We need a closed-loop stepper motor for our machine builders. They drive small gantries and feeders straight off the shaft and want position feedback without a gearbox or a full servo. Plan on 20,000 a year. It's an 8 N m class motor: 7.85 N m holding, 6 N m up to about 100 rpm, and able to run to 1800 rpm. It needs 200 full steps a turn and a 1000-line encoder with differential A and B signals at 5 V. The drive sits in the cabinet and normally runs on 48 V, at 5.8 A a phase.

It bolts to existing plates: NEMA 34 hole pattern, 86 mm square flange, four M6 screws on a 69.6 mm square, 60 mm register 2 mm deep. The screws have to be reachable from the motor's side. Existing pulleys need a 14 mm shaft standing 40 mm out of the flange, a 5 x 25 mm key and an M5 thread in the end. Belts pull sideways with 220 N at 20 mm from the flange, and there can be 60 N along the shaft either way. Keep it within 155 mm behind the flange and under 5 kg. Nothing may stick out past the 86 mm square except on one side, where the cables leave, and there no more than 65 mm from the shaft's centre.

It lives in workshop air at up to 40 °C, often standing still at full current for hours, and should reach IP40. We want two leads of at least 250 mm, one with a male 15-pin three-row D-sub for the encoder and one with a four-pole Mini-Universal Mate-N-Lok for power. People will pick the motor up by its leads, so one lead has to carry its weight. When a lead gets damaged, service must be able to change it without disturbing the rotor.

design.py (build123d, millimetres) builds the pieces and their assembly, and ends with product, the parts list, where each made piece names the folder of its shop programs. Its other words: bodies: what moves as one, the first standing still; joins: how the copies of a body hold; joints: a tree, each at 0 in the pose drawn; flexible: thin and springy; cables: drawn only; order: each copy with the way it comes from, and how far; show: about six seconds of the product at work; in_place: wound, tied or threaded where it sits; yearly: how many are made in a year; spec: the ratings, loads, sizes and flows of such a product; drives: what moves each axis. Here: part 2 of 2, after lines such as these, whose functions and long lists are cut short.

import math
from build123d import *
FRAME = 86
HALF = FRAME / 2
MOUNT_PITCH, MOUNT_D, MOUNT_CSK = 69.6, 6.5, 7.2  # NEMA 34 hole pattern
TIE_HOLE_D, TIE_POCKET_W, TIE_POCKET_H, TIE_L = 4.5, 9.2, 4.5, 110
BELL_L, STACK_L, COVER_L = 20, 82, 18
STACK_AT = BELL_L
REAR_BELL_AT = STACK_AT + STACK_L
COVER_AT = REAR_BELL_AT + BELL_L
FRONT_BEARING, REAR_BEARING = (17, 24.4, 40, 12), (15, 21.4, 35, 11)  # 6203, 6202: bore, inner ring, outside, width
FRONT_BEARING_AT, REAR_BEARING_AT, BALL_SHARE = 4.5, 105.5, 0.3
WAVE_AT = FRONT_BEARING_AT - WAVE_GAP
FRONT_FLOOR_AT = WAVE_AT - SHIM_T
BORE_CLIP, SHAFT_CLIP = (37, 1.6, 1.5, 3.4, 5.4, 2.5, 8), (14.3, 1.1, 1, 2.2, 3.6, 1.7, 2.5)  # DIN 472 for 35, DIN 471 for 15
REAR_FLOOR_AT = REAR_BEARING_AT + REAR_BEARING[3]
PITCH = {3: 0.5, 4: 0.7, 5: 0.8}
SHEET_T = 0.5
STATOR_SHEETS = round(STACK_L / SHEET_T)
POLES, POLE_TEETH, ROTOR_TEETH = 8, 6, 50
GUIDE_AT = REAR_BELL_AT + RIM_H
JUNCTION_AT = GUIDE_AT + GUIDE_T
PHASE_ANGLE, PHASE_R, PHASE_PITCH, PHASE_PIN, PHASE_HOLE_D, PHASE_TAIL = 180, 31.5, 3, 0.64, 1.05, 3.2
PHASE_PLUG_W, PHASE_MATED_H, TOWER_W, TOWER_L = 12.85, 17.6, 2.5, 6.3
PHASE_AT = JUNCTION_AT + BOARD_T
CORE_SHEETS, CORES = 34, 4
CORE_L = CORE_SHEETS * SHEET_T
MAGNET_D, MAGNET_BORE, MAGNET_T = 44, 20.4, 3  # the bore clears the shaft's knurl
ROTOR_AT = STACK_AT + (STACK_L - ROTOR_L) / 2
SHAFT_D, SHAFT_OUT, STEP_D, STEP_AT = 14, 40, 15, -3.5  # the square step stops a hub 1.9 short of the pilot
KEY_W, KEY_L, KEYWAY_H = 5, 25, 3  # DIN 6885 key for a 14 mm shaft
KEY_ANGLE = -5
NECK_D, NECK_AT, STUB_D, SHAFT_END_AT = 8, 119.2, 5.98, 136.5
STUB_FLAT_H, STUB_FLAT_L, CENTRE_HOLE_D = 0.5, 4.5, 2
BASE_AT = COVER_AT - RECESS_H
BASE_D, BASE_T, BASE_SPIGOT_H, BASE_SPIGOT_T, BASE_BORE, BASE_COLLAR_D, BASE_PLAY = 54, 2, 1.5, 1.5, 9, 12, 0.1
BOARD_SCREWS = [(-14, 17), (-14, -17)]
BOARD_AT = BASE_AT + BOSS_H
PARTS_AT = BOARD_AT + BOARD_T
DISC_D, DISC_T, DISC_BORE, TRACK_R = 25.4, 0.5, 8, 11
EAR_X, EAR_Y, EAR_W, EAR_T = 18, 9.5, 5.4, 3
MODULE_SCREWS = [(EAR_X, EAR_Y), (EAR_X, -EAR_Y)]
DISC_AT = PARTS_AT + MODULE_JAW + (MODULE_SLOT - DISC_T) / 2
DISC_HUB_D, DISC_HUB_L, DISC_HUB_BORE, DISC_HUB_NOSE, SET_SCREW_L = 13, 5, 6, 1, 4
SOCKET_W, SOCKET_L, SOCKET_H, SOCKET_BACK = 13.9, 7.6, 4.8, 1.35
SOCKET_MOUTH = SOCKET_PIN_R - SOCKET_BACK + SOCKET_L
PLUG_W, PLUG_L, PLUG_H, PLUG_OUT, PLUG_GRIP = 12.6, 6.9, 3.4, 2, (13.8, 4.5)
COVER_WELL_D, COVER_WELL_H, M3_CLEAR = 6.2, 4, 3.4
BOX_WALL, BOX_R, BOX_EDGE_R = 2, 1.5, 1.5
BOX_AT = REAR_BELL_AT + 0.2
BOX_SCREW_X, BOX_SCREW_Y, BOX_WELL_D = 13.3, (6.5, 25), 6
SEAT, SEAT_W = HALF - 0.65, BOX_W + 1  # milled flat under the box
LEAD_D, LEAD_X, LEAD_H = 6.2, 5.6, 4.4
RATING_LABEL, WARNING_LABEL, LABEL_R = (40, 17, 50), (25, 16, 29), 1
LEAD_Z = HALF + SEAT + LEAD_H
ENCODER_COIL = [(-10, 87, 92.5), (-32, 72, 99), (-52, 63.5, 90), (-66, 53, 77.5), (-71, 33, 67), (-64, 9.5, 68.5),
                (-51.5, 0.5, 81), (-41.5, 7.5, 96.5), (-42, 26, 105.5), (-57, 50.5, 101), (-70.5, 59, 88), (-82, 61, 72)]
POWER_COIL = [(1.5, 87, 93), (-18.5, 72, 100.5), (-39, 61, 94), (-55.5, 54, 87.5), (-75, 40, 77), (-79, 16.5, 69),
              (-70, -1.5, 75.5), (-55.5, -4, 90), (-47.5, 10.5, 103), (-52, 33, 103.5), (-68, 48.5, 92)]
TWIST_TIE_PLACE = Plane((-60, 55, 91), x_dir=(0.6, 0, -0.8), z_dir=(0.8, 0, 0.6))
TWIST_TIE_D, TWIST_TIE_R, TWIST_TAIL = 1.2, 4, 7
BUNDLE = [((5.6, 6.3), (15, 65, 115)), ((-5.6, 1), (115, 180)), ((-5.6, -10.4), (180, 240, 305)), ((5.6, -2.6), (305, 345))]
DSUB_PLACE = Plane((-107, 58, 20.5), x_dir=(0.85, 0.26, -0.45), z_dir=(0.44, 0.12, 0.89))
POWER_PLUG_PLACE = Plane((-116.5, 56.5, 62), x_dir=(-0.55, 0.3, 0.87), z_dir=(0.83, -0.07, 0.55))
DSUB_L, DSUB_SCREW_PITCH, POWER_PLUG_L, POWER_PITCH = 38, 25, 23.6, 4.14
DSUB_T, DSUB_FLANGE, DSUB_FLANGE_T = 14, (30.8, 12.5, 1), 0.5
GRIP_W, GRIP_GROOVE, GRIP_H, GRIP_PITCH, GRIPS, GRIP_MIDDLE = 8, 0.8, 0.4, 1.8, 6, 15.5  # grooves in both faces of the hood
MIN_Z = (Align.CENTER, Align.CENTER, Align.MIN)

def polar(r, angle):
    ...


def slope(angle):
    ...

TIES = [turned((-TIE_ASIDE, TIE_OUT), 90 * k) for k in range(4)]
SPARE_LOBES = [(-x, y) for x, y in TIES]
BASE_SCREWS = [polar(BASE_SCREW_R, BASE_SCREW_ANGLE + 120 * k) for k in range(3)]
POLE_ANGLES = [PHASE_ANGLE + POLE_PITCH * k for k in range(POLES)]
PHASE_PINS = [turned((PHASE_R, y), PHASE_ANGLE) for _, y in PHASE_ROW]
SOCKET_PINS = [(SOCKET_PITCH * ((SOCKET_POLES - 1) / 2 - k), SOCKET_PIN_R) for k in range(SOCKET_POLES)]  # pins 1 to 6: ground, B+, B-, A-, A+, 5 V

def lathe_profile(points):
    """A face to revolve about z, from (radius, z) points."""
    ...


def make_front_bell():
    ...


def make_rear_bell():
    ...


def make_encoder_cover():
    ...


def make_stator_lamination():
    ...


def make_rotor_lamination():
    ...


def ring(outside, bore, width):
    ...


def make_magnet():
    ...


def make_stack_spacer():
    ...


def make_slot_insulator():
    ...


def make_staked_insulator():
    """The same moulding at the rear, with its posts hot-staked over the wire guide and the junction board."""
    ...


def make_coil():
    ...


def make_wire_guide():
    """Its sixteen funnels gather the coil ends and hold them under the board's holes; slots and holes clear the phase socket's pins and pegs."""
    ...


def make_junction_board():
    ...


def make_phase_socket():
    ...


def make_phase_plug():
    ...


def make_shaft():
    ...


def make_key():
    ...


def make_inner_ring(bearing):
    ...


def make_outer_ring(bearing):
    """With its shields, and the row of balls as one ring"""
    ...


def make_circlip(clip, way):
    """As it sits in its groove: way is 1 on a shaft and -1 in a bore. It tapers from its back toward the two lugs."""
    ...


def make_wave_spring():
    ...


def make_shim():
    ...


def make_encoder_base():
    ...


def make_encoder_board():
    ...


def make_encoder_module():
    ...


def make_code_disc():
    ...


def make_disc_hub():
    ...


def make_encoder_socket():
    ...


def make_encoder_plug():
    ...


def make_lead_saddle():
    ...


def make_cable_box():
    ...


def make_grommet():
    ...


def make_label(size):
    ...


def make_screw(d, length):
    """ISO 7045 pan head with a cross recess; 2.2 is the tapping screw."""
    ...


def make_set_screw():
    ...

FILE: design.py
# The plugs have their mating end toward -z and the lead toward +z.
def make_dsub_hood():
    with BuildPart() as hood:
        with Locations((0, 0, 3.5)):
            Box(21, DSUB_T, 21.5, align=MIN_Z)
        fillet(hood.edges().group_by(Axis.Z)[-1] + hood.edges().filter_by(Axis.Z), 2.2)
        with BuildSketch(Plane.XY.offset(-DSUB_FLANGE_T)):
            RectangleRounded(34, DSUB_T, 2)
        extrude(amount=3.5 + DSUB_FLANGE_T)
        with BuildSketch():  # the shell's flange lies flush in a rim
            RectangleRounded(*DSUB_FLANGE)
        extrude(amount=-DSUB_FLANGE_T, mode=Mode.SUBTRACT)
        with Locations(*[(0, side * DSUB_T / 2, GRIP_MIDDLE + GRIP_PITCH * (k - (GRIPS - 1) / 2)) for side in (-1, 1) for k in range(GRIPS)]):
            Box(GRIP_W, 2 * GRIP_H, GRIP_GROOVE, mode=Mode.SUBTRACT)
        with GridLocations(DSUB_SCREW_PITCH, 0, 2, 1):
            Cylinder(4.1, 22, align=MIN_Z)
            Hole(1.5)
            with Locations((0, 0, 22)):
                Cylinder(3.8, 5, align=MIN_Z, mode=Mode.SUBTRACT)
        Cone(6.2, 4.9, DSUB_L, align=MIN_Z)
        for z in (28.5, 31.5, 34.5):
            with Locations((0, 0, z)):
                add(ring(14, 8.6, 1), mode=Mode.SUBTRACT)
        with Locations((0, 0, DSUB_L)):
            Hole(LEAD_D / 2, 10)
    return hood.part


def dsub_outline(inset):
    with BuildSketch() as outline:  # DE shell, IEC 60807
        Trapezoid(18.4 - 2.2 * inset, 9.2 - 2 * inset, 80, rotation=180)
        fillet(outline.vertices(), 2.7 - inset)
    return outline.sketch


def make_dsub_shell():
    with BuildPart() as shell:
        with BuildSketch():
            RectangleRounded(*DSUB_FLANGE)
        extrude(amount=-DSUB_FLANGE_T)
        extrude(dsub_outline(0), 6.4, dir=(0, 0, -1))
        extrude(dsub_outline(0.4), 6.4, dir=(0, 0, -1), mode=Mode.SUBTRACT)
        with GridLocations(DSUB_SCREW_PITCH, 0, 2, 1):
            Hole(1.5)
        with Locations((0, 0, -3.6)), GridLocations(2.8, 9.2, 4, 2):  # grounding dimples
            Box(0.9, 0.4, 3, mode=Mode.SUBTRACT)
    return shell.part


def make_dsub_insert():
    with BuildPart() as insert:
        extrude(dsub_outline(0.4), 1, dir=(0, 0, -1))
        with BuildSketch(), Locations(*[(2.29 * (k - 2 + (0.25 if row else -0.25)), 1.98 * row) for row in (-1, 0, 1) for k in range(5)]):
            Circle(0.38)
        extrude(amount=-5.8)
    return insert.part


def make_thumbscrew():
    with BuildPart() as screw:
        revolve(lathe_profile([(0, -3), (1.4, -3), (1.4, 22), (3.7, 22), (3, 37.5), (2.5, 38), (1.2, 38), (1.2, 37), (0, 37)]), Axis.Z)
    return screw.part


def make_power_plug():
    with BuildPart() as plug:  # Mini-Universal Mate-N-Lok, 2 x 2
        with Locations((0, 0, 9.5)):
            Box(9.8, 9.8, POWER_PLUG_L - 9.5, align=MIN_Z)
        with BuildSketch(Plane.XY.offset(POWER_PLUG_L)):  # finger collar
            RectangleRounded(11.6, 11.6, 1)
        extrude(amount=-2)
        with BuildSketch(), GridLocations(POWER_PITCH, POWER_PITCH, 2, 2):
            RectangleRounded(3.7, 3.7, 0.5)
        extrude(amount=9.5)
        with GridLocations(POWER_PITCH, POWER_PITCH, 2, 2):
            Cylinder(1.1, 8, align=MIN_Z, mode=Mode.SUBTRACT)
            with Locations((0, 0, POWER_PLUG_L - 5)):
                Box(3.4, 3.4, 5, align=MIN_Z, mode=Mode.SUBTRACT)
        with BuildSketch(Plane.XZ):  # latch
            Polygon((4.9, 12), (4.9, 10.5), (6.4, 10.5), (6.4, 5), (5.4, 5), (5.4, 4), (6.6, 2.5), (7.6, 2.5), (7.6, 13), (8.6, 19), (7.4, 19), (6.4, 12), align=None)
        extrude(amount=2, both=True)
        with Locations((8.3, 0, 17.8)):  # thumb pad
            Box(1.6, 6, 2.4)
    return plug.part


def station(at, angle=0):
    """A place on the motor's axis."""
    return Plane((0, at, HALF), x_dir=(-1, 0, 0), z_dir=(0, 1, 0)).location * Rot(0, 0, angle)


def on_rotor(at):
    return station(at, KEY_ANGLE)


def core_at(core):
    return ROTOR_AT + core * (CORE_L + MAGNET_T)


def rotor_sheet(core, sheet):
    """Every second core is turned over about its tab."""
    return on_rotor(core_at(core) + SHEET_T * (sheet + core % 2)) * Rot(180 * (core % 2), 0, 0)


if __name__ == "__main__":
    OVER = Rot(180, 0, 0)
    on_box = Pos(0, BOX_AT, HALF + SEAT)
    on_junction = station(PHASE_AT, PHASE_ANGLE) * Pos(PHASE_R, 0, 0)
    stator_sheet, core_sheet, coil = make_stator_lamination(), make_rotor_lamination(), make_coil()
    magnet, grommet, thumbscrew = make_magnet(), make_grommet(), make_thumbscrew()
    tie_screw, cover_screw, base_screw, box_screw, board_screw, module_screw = (make_screw(*s) for s in ((4, TIE_L), (3, 20), (3, 8), (3, 6), (2.2, 6.5), (2.2, 9.5)))
    assembly = Compound(children=[
        station(0) * make_front_bell(),  # Front bell-1
        station(REAR_BELL_AT) * make_rear_bell(),  # Rear bell-1
        *[station(STACK_AT + k * SHEET_T) * stator_sheet for k in range(STATOR_SHEETS)],  # Stator lamination
        station(STACK_AT) * OVER * make_slot_insulator(),  # Slot insulator-1
        station(REAR_BELL_AT) * make_staked_insulator(),  # Staked insulator-1
        *[station(STACK_AT + STACK_L / 2, a) * coil for a in POLE_ANGLES],  # Coil
        station(GUIDE_AT) * make_wire_guide(),  # Wire guide-1
        station(JUNCTION_AT) * make_junction_board(),  # Junction board-1
        on_junction * make_phase_socket(),  # Phase socket-1
        on_junction * make_phase_plug(),  # Phase plug-1
        *[station(TIE_POCKET_H) * Pos(p) * OVER * tie_screw for p in TIES],  # Tie screw
        on_rotor(0) * make_shaft(),  # Shaft-1
        on_rotor(-SHAFT_OUT) * Pos(SHAFT_D / 2 - KEYWAY_H, 0, 0) * make_key(),  # Key-1
        *[rotor_sheet(c, k) * core_sheet for c in range(CORES) for k in range(CORE_SHEETS)],  # Rotor lamination
        *[on_rotor(core_at(c) + CORE_L) * magnet for c in (0, 2)],  # Magnet
        on_rotor(core_at(1) + CORE_L) * make_stack_spacer(),  # Stack spacer-1
        on_rotor(FRONT_BEARING_AT) * make_inner_ring(FRONT_BEARING),  # Front bearing inner-1
        station(FRONT_BEARING_AT) * make_outer_ring(FRONT_BEARING),  # Front bearing outer-1
        on_rotor(REAR_BEARING_AT) * make_inner_ring(REAR_BEARING),  # Rear bearing inner-1
        station(REAR_BEARING_AT) * make_outer_ring(REAR_BEARING),  # Rear bearing outer-1
        station(REAR_BEARING_AT - BORE_CLIP[2]) * make_circlip(BORE_CLIP, -1),  # Bore circlip-1
        on_rotor(REAR_FLOOR_AT) * make_circlip(SHAFT_CLIP, 1),  # Shaft circlip-1
        station(WAVE_AT) * make_wave_spring(),  # Wave spring-1
        station(FRONT_FLOOR_AT) * make_shim(),  # Shim-1
        station(BASE_AT) * make_encoder_base(),  # Encoder base-1
        *[station(BASE_AT + BASE_T) * Pos(p) * base_screw for p in BASE_SCREWS],  # Base screw
        on_rotor(DISC_AT + DISC_T) * make_disc_hub(),  # Disc hub-1
        on_rotor(DISC_AT) * make_code_disc(),  # Code disc-1
        on_rotor(DISC_AT + DISC_T + DISC_HUB_L / 2) * Pos(STUB_D / 2 - STUB_FLAT_H + SET_SCREW_L, 0, 0) * Rot(0, 90, 0) * make_set_screw(),  # Set screw-1
        station(BOARD_AT) * make_encoder_board(),  # Encoder board-1
        station(PARTS_AT) * make_encoder_module(),  # Encoder module-1
        station(PARTS_AT) * make_encoder_socket(),  # Encoder socket-1
        station(PARTS_AT) * make_encoder_plug(),  # Encoder plug-1
        *[station(PARTS_AT) * Pos(p) * board_screw for p in BOARD_SCREWS],  # Board screw
        *[station(PARTS_AT + EAR_T) * Pos(p) * module_screw for p in MODULE_SCREWS],  # Module screw
        station(COVER_AT) * make_encoder_cover(),  # Encoder cover-1
        *[station(COVER_AT + COVER_L - COVER_WELL_H) * Pos(p) * cover_screw for p in SPARE_LOBES],  # Cover screw
        on_box * make_lead_saddle(),  # Lead saddle-1
        *[on_box * Pos(x, 0, 0) * grommet for x in (-LEAD_X, LEAD_X)],  # Grommet
        on_box * make_cable_box(),  # Cable box-1
        *[on_box * Pos(x, y, BOX_WALL) * box_screw for y in BOX_SCREW_Y for x in (-BOX_SCREW_X, BOX_SCREW_X)],  # Box screw
        Pos(0, RATING_LABEL[2], FRAME) * make_label(RATING_LABEL),  # Rating label-1
        Pos(0, WARNING_LABEL[2], FRAME) * make_label(WARNING_LABEL),  # Warning label-1
        DSUB_PLACE.location * make_dsub_hood(),  # D-sub hood-1
        DSUB_PLACE.location * make_dsub_shell(),  # D-sub shell-1
        DSUB_PLACE.location * make_dsub_insert(),  # D-sub insert-1
        *[DSUB_PLACE.location * Pos(side * DSUB_SCREW_PITCH / 2, 0, 0) * thumbscrew for side in (-1, 1)],  # Thumbscrew
        POWER_PLUG_PLACE.location * make_power_plug(),  # Power plug-1
    ])


def copies(name, count):
    return [f"{name}-{k + 1}" for k in range(count)]


def pairs(names, join):
    return [[a, b, join] for a, b in zip(names, names[1:])]


def put(names, way, travel):
    return {"put": [names] if isinstance(names, str) else names, "from": list(way), "travel": travel}


def passing(point, way):
    return ["stator", [round(v, 3) for v in point], [round(v, 3) for v in Vector(way).normalized()]]


def cable(d, finish, start, between, end):
    """A cable on the fixed body; start and end are (point, direction), and it runs smoothly through the points between."""
    points = [Vector(p) for p in (start[0], *between, end[0])]
    ways = [Vector(start[1]), *((b - a).normalized() + (c - b).normalized() for a, b, c in zip(points, points[1:], points[2:])), Vector(end[1])]
    return {"d": d, "finish": finish, "through": [passing(p, w) for p, w in zip(points, ways)]}


FRONT, REAR, UP, LEFT = (0, -1, 0), (0, 1, 0), (0, 0, 1), (-1, 0, 0)
POWER_CORE_D, SIGNAL_CORE_D, SLEEVE_D = 1.7, 1, 4.8
JACKET_AT = BOX_AT + 16  # both jackets end 5.2 behind the clamp's last rib
SLEEVE_FROM, SLEEVE_TO = POWER_PLUG_L + 8, POWER_PLUG_L + 2.5  # heat-shrink sleeve at the power plug
# Each core: its place in the jacket (across, up), its corner under the cover's notch (x, station, height above the axis), and the station of its last corner
PHASE_WAYS = [((0.9, 0.9), (5, 127, 39), 124.5), ((0.9, -0.9), (6.5, 124.5, 36), 124), ((-0.9, 0.9), (4, 129, 36.5), 127), ((-0.9, -0.9), (4.5, 127, 34), 122.5)]
SIGNAL_WAYS = [((-1.1, 0.6), (-6, 127, 37), 122.5), ((-1.1, -0.6), (-5, 125, 38), 122), ((0, 0.6), (-3.5, 126.5, 37), 122.5),
               ((0, -0.6), (-2, 125.5, 39), 121.5), ((1.1, 0.6), (-1, 126.5, 39), 122.5), ((1.1, -0.6), (-0.5, 125, 40), 121.5)]
# The power plug's cavities are numbered row by row, 1 and 2 under the latch, so each phase lies on a diagonal.
CAVITY_ANGLE, PHASE_CAVITIES = {1: 315, 2: 45, 3: 225, 4: 135}, (3, 2, 1, 4)  # A+, A-, B-, B+


def lead(x, coil, plug, straight_to, jacket_end):
    """Straight through the box's clamp and grommet, round the coil, and straight into its plug."""
    run = cable(LEAD_D, "black rubber", ((x, BOX_AT, LEAD_Z), FRONT), coil, (plug.from_local_coords((0, 0, straight_to)), -plug.z_dir))
    run["through"] = [passing((x, JACKET_AT, LEAD_Z), FRONT), *run["through"], passing(plug.from_local_coords((0, 0, jacket_end)), -plug.z_dir)]
    return run


def inner_core(d, finish, start, way, lead_x, route):
    """Out of a plug along way, up through the cover's notch, and forward into its jacket, in bends of three diameters."""
    (dx, dz), under_notch, last_at = route
    r, way = 3 * d + 0.25, Vector(way)
    below, above = Vector(under_notch) + Vector(0, 0, HALF), Vector(lead_x + dx, last_at, LEAD_Z + dz)
    ahead = (below - start).dot(way)
    aside = (below - start - way * ahead).length
    first = start + way * (aside * r / (ahead + math.sqrt(ahead ** 2 + aside ** 2 - 2 * aside * r)))  # the first bend begins at the plug
    corners, through = [start, first, below, above, Vector(above.X, JACKET_AT, above.Z)], []
    for before, corner, after in zip(corners, corners[1:], corners[2:]):
        come, go = (corner - before).normalized(), (after - corner).normalized()
        turn, inward = come.get_angle(go), (go - come * come.dot(go)).normalized()
        centre, steps = corner - come * r * slope(turn / 2) + inward * r, math.ceil(turn / 30)
        through += [passing(centre + (come * sin - inward * cos) * r, come * cos + inward * sin) for cos, sin in (polar(1, turn * k / steps) for k in range(steps + 1))]
    return {"d": d, "finish": finish, "through": [*through, passing(corners[-1], FRONT)]}


def phase_core(pin, route, finish):
    return inner_core(POWER_CORE_D, finish, Vector(-pin[0], PHASE_AT + PHASE_MATED_H, HALF + pin[1]), REAR, LEAD_X, route)


def signal_core(pin, route, finish):
    return inner_core(SIGNAL_CORE_D, finish, Vector(-pin[0], PARTS_AT + SOCKET_H / 2, HALF + SOCKET_MOUTH + PLUG_OUT), UP, -LEAD_X, route)


def at_power_plug(d, finish, start, end):
    """A run toward the power plug, between two points in the plug's own frame."""
    local, way = POWER_PLUG_PLACE.from_local_coords, -POWER_PLUG_PLACE.z_dir
    return cable(d, finish, (local(start), way), [], (local(end), way))


def plug_core(cavity, finish):
    """From the sleeve to a contact of the power plug."""
    angle = CAVITY_ANGLE[cavity]
    return at_power_plug(POWER_CORE_D, finish, (*polar(1.25, angle), SLEEVE_TO), (*polar(POWER_PITCH / 2 ** 0.5, angle), POWER_PLUG_L - 5))


def twist_tie():
    """One turn of coated wire round the four strands of the coiled leads; its ends cross."""
    turn = [(Vector(strand) + Vector(polar(TWIST_TIE_R, a)), Vector(polar(1, a + 90))) for strand, angles in BUNDLE for a in angles]
    (first, out), (last, on) = turn[0], turn[-1]
    apart = Vector(0, 0, TWIST_TIE_D / 2)
    turn = [(first - out * TWIST_TAIL - apart, out), *turn, (last + on * TWIST_TAIL + apart, on)]
    local = TWIST_TIE_PLACE.from_local_coords
    return {"d": TWIST_TIE_D, "finish": "black plastic", "through": [passing(local(p), local(way) - TWIST_TIE_PLACE.origin) for p, way in turn]}


def thread(d, start, end, male=False):
    return {"male": male, "d": d, "pitch": PITCH[d], "from": list(start), "to": list(end)}


def made(folder, material, finish, **more):
    return {"folder": folder, "material": material, "finish": finish, **more}


STATOR_STACK = copies("Stator lamination", STATOR_SHEETS)
ROTOR_SHEETS = copies("Rotor lamination", CORES * CORE_SHEETS)
CORE = [ROTOR_SHEETS[c * CORE_SHEETS:(c + 1) * CORE_SHEETS] for c in range(CORES)]
ROTOR_STACK = [*CORE[0], "Magnet-1", *CORE[1], "Stack spacer-1", *CORE[2], "Magnet-2", *CORE[3]]
COILS = copies("Coil", POLES)
DSUB = ["D-sub hood-1", "D-sub shell-1", "D-sub insert-1", "Thumbscrew-1", "Thumbscrew-2"]
DSUB_NAME = "moulded DE-15 male cable plug with two 4-40 thumbscrews"
PHASE_COLOURS = ["black plastic", "red plastic", "blue plastic", "#b9c22e plastic"]
SIGNAL_COLOURS = ["white plastic", "yellow plastic", "green plastic", "blue plastic", "black plastic", "red plastic"]

product = {
    "name": "Closed-loop stepper servo motor, 86 mm frame, 8 N m",
    "yearly": 20000,
    "pieces": {
        "Front bell": made("front_bell", "aluminium A380", "aluminium", inside="black paint"),  # black all over but for the turned flange face
        "Rear bell": made("rear_bell", "aluminium A380", "black paint", inside="aluminium"),
        "Encoder cover": made("encoder_cover", "aluminium A380", "black paint"),
        "Stator lamination": made("stator_lamination", "electrical steel M400-50A", "black paint"),  # only the stack's outside is painted
        "Rotor lamination": made("rotor_lamination", "electrical steel M400-50A", "steel"),
        "Slot insulator": made("slot_insulator", "PA6-GF30", "white plastic"),
        "Staked insulator": made("staked_insulator", "PA6-GF30", "white plastic", set=True),
        "Wire guide": made("wire_guide", "PA6-GF30", "white plastic"),
        "Coil": made("coil", "copper", "copper", flexible=True),  # soft wire while it is wound, stiff once varnished
        "Junction board": made("junction_board", "FR4", "green plastic"),
        "Shaft": made("shaft", "stainless steel 303", "stainless steel"),
        "Stack spacer": made("stack_spacer", "aluminium 5052-H32", "aluminium"),
        "Encoder base": made("encoder_base", "PBT-GF30", "black plastic"),
        "Encoder board": made("encoder_board", "FR4", "green plastic"),
        "Disc hub": made("disc_hub", "brass C360", "brass"),
        "Cable box": made("cable_box", "PA6-GF30", "black plastic"),
        "Lead saddle": made("lead_saddle", "PA6-GF30", "black plastic"),
        "Grommet": made("grommet", "rubber NBR", "black rubber"),
        "Rating label": made("rating_label", "PET", "white plastic"),
        "Warning label": made("warning_label", "PET", "white plastic"),
        # Both magnets are magnetised in the closed motor, north toward the flange
        "Magnet": {"bought": f"ring magnet NdFeB N38SH {MAGNET_D} x {MAGNET_BORE} x {MAGNET_T}, axial, nickel plated", "material": "NdFeB", "finish": "nickel", "grams": 27},
        "Key": {"bought": "parallel key 5 x 5 x 25, one end round (DIN 6885)", "material": "steel C45", "finish": "steel"},
        # Both bearings are shielded and have clearance C3: the press fit and the warm stainless shaft widen their inner rings
        "Front bearing inner": {"bought": "BEARING 6203-2Z/C3", "material": "bearing steel 100Cr6", "finish": "steel", "grams": 20},
        "Front bearing outer": {"bought": "BEARING 6203-2Z/C3", "material": "bearing steel 100Cr6", "finish": "steel", "grams": 45},
        "Rear bearing inner": {"bought": "BEARING 6202-2Z/C3", "material": "bearing steel 100Cr6", "finish": "steel", "grams": 14},
        "Rear bearing outer": {"bought": "BEARING 6202-2Z/C3", "material": "bearing steel 100Cr6", "finish": "steel", "grams": 31},
        "Wave spring": {"bought": "wave spring washer for a 40 mm bearing, 39.1 x 33 x 0.5, 3 waves, 3.3 high when free", "material": "spring steel",
                        "finish": "blackened steel", "flexible": True},
        "Shim": {"bought": "shim ring 28 x 40 x 0.3 (DIN 988)", "material": "spring steel", "finish": "steel"},
        "Bore circlip": {"bought": "circlip for bores 35 x 1.5 (DIN 472)", "material": "spring steel", "finish": "blackened steel", "flexible": True},
        "Shaft circlip": {"bought": "circlip for shafts 15 x 1 (DIN 471)", "material": "spring steel", "finish": "blackened steel", "flexible": True},
        # Every metric screw has a nylon locking patch
        "Tie screw": {"bought": f"through screw M4 x {TIE_L}, pan head with cross recess (DIN 7985)", "material": "bolt steel 23MnB4", "finish": "blackened steel",
                      "threads": [thread(4, (0, 0, 25 - TIE_L), (0, 0, -TIE_L), male=True)]},
        "Cover screw": {"bought": "ISO7045 M3x20", "finish": "blackened steel"},
        "Box screw": {"bought": "ISO7045 M3x6", "finish": "blackened steel"},
        "Base screw": {"bought": "ISO7045 M3x8"},
        "Board screw": {"bought": "TAPPING 2.2x6.5"},
        "Module screw": {"bought": "TAPPING 2.2x9.5"},
        "Set screw": {"bought": f"ISO4026 M3x{SET_SCREW_L}"},
        "Code disc": {"bought": "glass code disc, 1000 lines, 25.4 x 8 x 0.5", "material": "glass", "finish": "clear", "grams": 0.6},
        "Encoder module": {"bought": "slotted optical encoder module with locating pegs and ears, 2 channels, 1000 lines at R11, 5 V 20 mA, -40 to 100 C",
                           "material": "PC", "finish": "black plastic", "grams": 2},
        "Encoder socket": {"bought": "JST S6B-PH-K socket, 6 poles, 2 A", "material": "PA6", "finish": "white plastic", "grams": 0.5},
        "Encoder plug": {"bought": "JST PHR-6 plug with crimp contacts, 2 A", "material": "PA6", "finish": "white plastic", "grams": 0.4},
        "Phase socket": {"bought": "Micro-Fit 3.0 upright socket, 1 x 4 poles, 8.5 A, 105 C", "material": "PA6-GF30", "finish": "black plastic", "grams": 0.9},
        "Phase plug": {"bought": "Micro-Fit 3.0 latching plug with crimp contacts, 1 x 4 poles, 8.5 A, 105 C", "material": "PA6", "finish": "black plastic", "grams": 0.9},
        # The D-sub comes moulded on its lead; its pins are drawn with the insert, and the screws' steel cores with their knobs
        "D-sub hood": {"bought": DSUB_NAME, "material": "PVC", "finish": "black plastic", "grams": 14},
        "D-sub shell": {"bought": DSUB_NAME, "material": "steel DC01", "finish": "nickel", "grams": 1.8},
        "D-sub insert": {"bought": DSUB_NAME, "material": "PBT-GF30", "finish": "blue plastic", "grams": 0.6},
        "Thumbscrew": {"bought": DSUB_NAME, "material": "PVC", "finish": "black plastic", "grams": 2.5},
        "Power plug": {"bought": "Mini-Universal Mate-N-Lok latching plug, 4 poles with crimp contacts, 9 A", "material": "PA6", "finish": "white plastic", "grams": 2.5},
    },
    "bodies": {
        "stator": ["Rear bell-1"],
        "rotor": ["Shaft-1", "Key-1", *ROTOR_STACK, "Front bearing inner-1", "Rear bearing inner-1", "Shaft circlip-1", "Disc hub-1", "Code disc-1", "Set screw-1"],
    },
    "joins": [
        *pairs(STATOR_STACK, "glue"),  # interlocked by their pegs, then bonded by the winding's varnish
        *pairs(ROTOR_STACK, "glue"),  # pegged and bonded; a comb lines up the teeth as each core goes on
        # The cores are keyed by their tabs and pressed on the knurl one at a time, each until it seats, so the magnets bear only the seating force.
        *[[sheet, "Shaft-1", "press"] for sheet in ROTOR_SHEETS],
        # Each coil is wound round both insulators and its pole, and the varnish bonds them all
        ["Slot insulator-1", STATOR_STACK[0], "glue"], ["Staked insulator-1", STATOR_STACK[-1], "glue"],
        *[[c, "Staked insulator-1", "glue"] for c in COILS],
        ["Staked insulator-1", "Junction board-1", "stake"],
        *[[c, "Junction board-1", "solder"] for c in COILS],  # the enamel is of the solderable kind
        ["Phase socket-1", "Junction board-1", "solder"], ["Phase plug-1", "Phase socket-1", "snap"],
        ["Key-1", "Shaft-1", "press"],
        ["Front bearing inner-1", "Shaft-1", "press"], ["Rear bearing inner-1", "Shaft-1", "press"],
        ["Bore circlip-1", "Rear bell-1", "snap"], ["Shaft circlip-1", "Shaft-1", "snap"],
        ["Code disc-1", "Disc hub-1", "glue"],
        ["Encoder module-1", "Encoder board-1", "solder"], ["Encoder socket-1", "Encoder board-1", "solder"],
        ["Encoder plug-1", "Encoder socket-1", "press"],  # the sprung contacts hold it, and it pulls out by hand
        # Each label sticks to all the sheets under it
        *[[label, STATOR_STACK[round((size[2] - STACK_AT) / SHEET_T)], "glue"] for label, size in (("Rating label-1", RATING_LABEL), ("Warning label-1", WARNING_LABEL))],
    ],
    "joints": [{"name": "shaft", "type": "hinge", "on": "stator", "moves": "rotor", "at": [0, 0, HALF], "axis": list(FRONT)}],
    "drives": [{"joint": "shaft", "by": [STATOR_STACK[20], CORE[0][15]], "rated": 6, "peak": 7.85, "speed": 10800, "brake": False}],

    # Phase A: 5.8 A from the outside drive (24 to 75 V DC, 8.2 A peak); power plug 3 and 2, black and red 0.75 mm2 cores, phase plug 1 and 2, junction board, coils 1, 3, 5, 7.
    # Phase B: the same by power plug 4 and 1, yellow-green and blue cores, phase plug 4 and 3, junction board, coils 2, 4, 6, 8.
    # Encoder: 5 V, 0.1 A from the drive on D-sub 2 and 3; A+ and A- on 1 and 13, B+ and B- on 11 and 12, from the line driver (AM26C31Q, 125 C) on the encoder board.
    # The encoder lead's shield ends on the D-sub's shell
    # There is no brake, fan or stop button; the cabinet's stop circuit cuts the drive's supply, and the flange earths the case.
    "cables": [
        lead(LEAD_X, POWER_COIL, POWER_PLUG_PLACE, SLEEVE_FROM + 1, SLEEVE_FROM),
        lead(-LEAD_X, ENCODER_COIL, DSUB_PLACE, DSUB_L, DSUB_L - 10),
        at_power_plug(SLEEVE_D, "black rubber", (0, 0, SLEEVE_FROM), (0, 0, SLEEVE_TO)),
        *[phase_core(*c) for c in zip(PHASE_PINS, PHASE_WAYS, PHASE_COLOURS)],
        *[plug_core(*c) for c in zip(PHASE_CAVITIES, PHASE_COLOURS)],
        *[signal_core(*c) for c in zip(SOCKET_PINS, SIGNAL_WAYS, SIGNAL_COLOURS)],
        twist_tie(),
    ],
    "order": [
        # The dies stack the sheets, and each rotor core is pressed on as one block
        {"group": "junction", "steps": [{"put": ["Junction board-1"]}, put("Phase socket-1", REAR, 10)]},
        {"group": "wound stator", "steps": [
            {"put": STATOR_STACK[:1]}, *[put(sheet, REAR, 2) for sheet in STATOR_STACK[1:]],
            put("Slot insulator-1", FRONT, 45), put("Staked insulator-1", REAR, 45),
            {"put": COILS, "in_place": "wound"},
            put("Wire guide-1", REAR, 10), put("@junction", REAR, 10)]},
        {"group": "rear end", "steps": [
            {"put": ["Rear bell-1"]}, put(["Rear bearing inner-1", "Rear bearing outer-1"], FRONT, 25), put("Bore circlip-1", FRONT, 10)]},
        # The cores go on with grinding stock on their teeth. Once the bond has cured, the rotor is ground to size as one, on the same centres as its journals.
        {"group": "ground rotor", "steps": [{"put": ["Shaft-1"]}, *[put(piece, REAR, 120) for piece in ROTOR_STACK]]},
        # A sleeve through the rear bell's hole presses the rear bearing on by its inner ring.
        {"group": "rotor", "steps": [
            {"put": ["@ground rotor"]},
            put(["Front bearing inner-1", "Front bearing outer-1"], FRONT, 60), put("@rear end", REAR, 40), put("Shaft circlip-1", REAR, 25)]},
        {"group": "code wheel", "steps": [{"put": ["Disc hub-1"]}, put("Code disc-1", FRONT, 5)]},
        {"group": "read head", "steps": [{"put": ["Encoder board-1"]}, put(["Encoder module-1", "Encoder socket-1"], REAR, 10)]},
        {"put": ["Front bell-1"]},
        put("Shim-1", REAR, 25), put("Wave spring-1", REAR, 25),
        put("@wound stator", REAR, 20), put("@rotor", REAR, 170),
        put(copies("Tie screw", 4), FRONT, 120),
        put("Encoder base-1", REAR, 25), put(copies("Base screw", 3), REAR, 20),
        # The code wheel is pushed against the stub's shoulder and locked; the read head slides in until its pegs stop in the forks.
        put("@code wheel", REAR, 10), put("Set screw-1", (-polar(1, KEY_ANGLE)[0], 0, polar(1, KEY_ANGLE)[1]), 10),
        put("@read head", LEFT, 70), put(copies("Module screw", 2), REAR, 15), put(copies("Board screw", 2), REAR, 15),
        # Both leads come finished and tested, with their grommets and plugs; the grommets come down with them
        put("Lead saddle-1", UP, 10), put("Encoder plug-1", UP, 20), put("Phase plug-1", REAR, 20), put(copies("Grommet", 2), UP, 10),
        put("Encoder cover-1", REAR, 25), put(copies("Cover screw", 4), REAR, 25),
        put("Cable box-1", UP, 20), put(copies("Box screw", 4), UP, 25),
        put("Key-1", (-polar(1, KEY_ANGLE)[0], 0, polar(1, KEY_ANGLE)[1]), 10),
        put(["Rating label-1", "Warning label-1"], UP, 5),
        put(DSUB, -DSUB_PLACE.z_dir, 15), put("Power plug-1", -POWER_PLUG_PLACE.z_dir, 15),
    ],
    "show": [{"move": {"shaft": 90}, "seconds": 0.7}, {"move": {"shaft": 180}, "seconds": 0.7},
             {"move": {"shaft": 900}, "seconds": 2.3}, {"move": {"shaft": 0}, "seconds": 2.3}],
    "spec": {"grams": 4000, "mates": [["Front bell-1", f"holes {MOUNT_PITCH}"], ["Shaft-1", "M5"]], "volts": 48, "ip": 40,
             "loads": [{"joint": "shaft", "newton_metres": 7.85}, {"on": "Shaft-1", "newtons": 220, "way": [0, 0, -1], "at": [0, -20, HALF]},
                       {"on": "Shaft-1", "newtons": 60, "way": list(REAR), "at": [0, -SHAFT_OUT, HALF]}]},
}
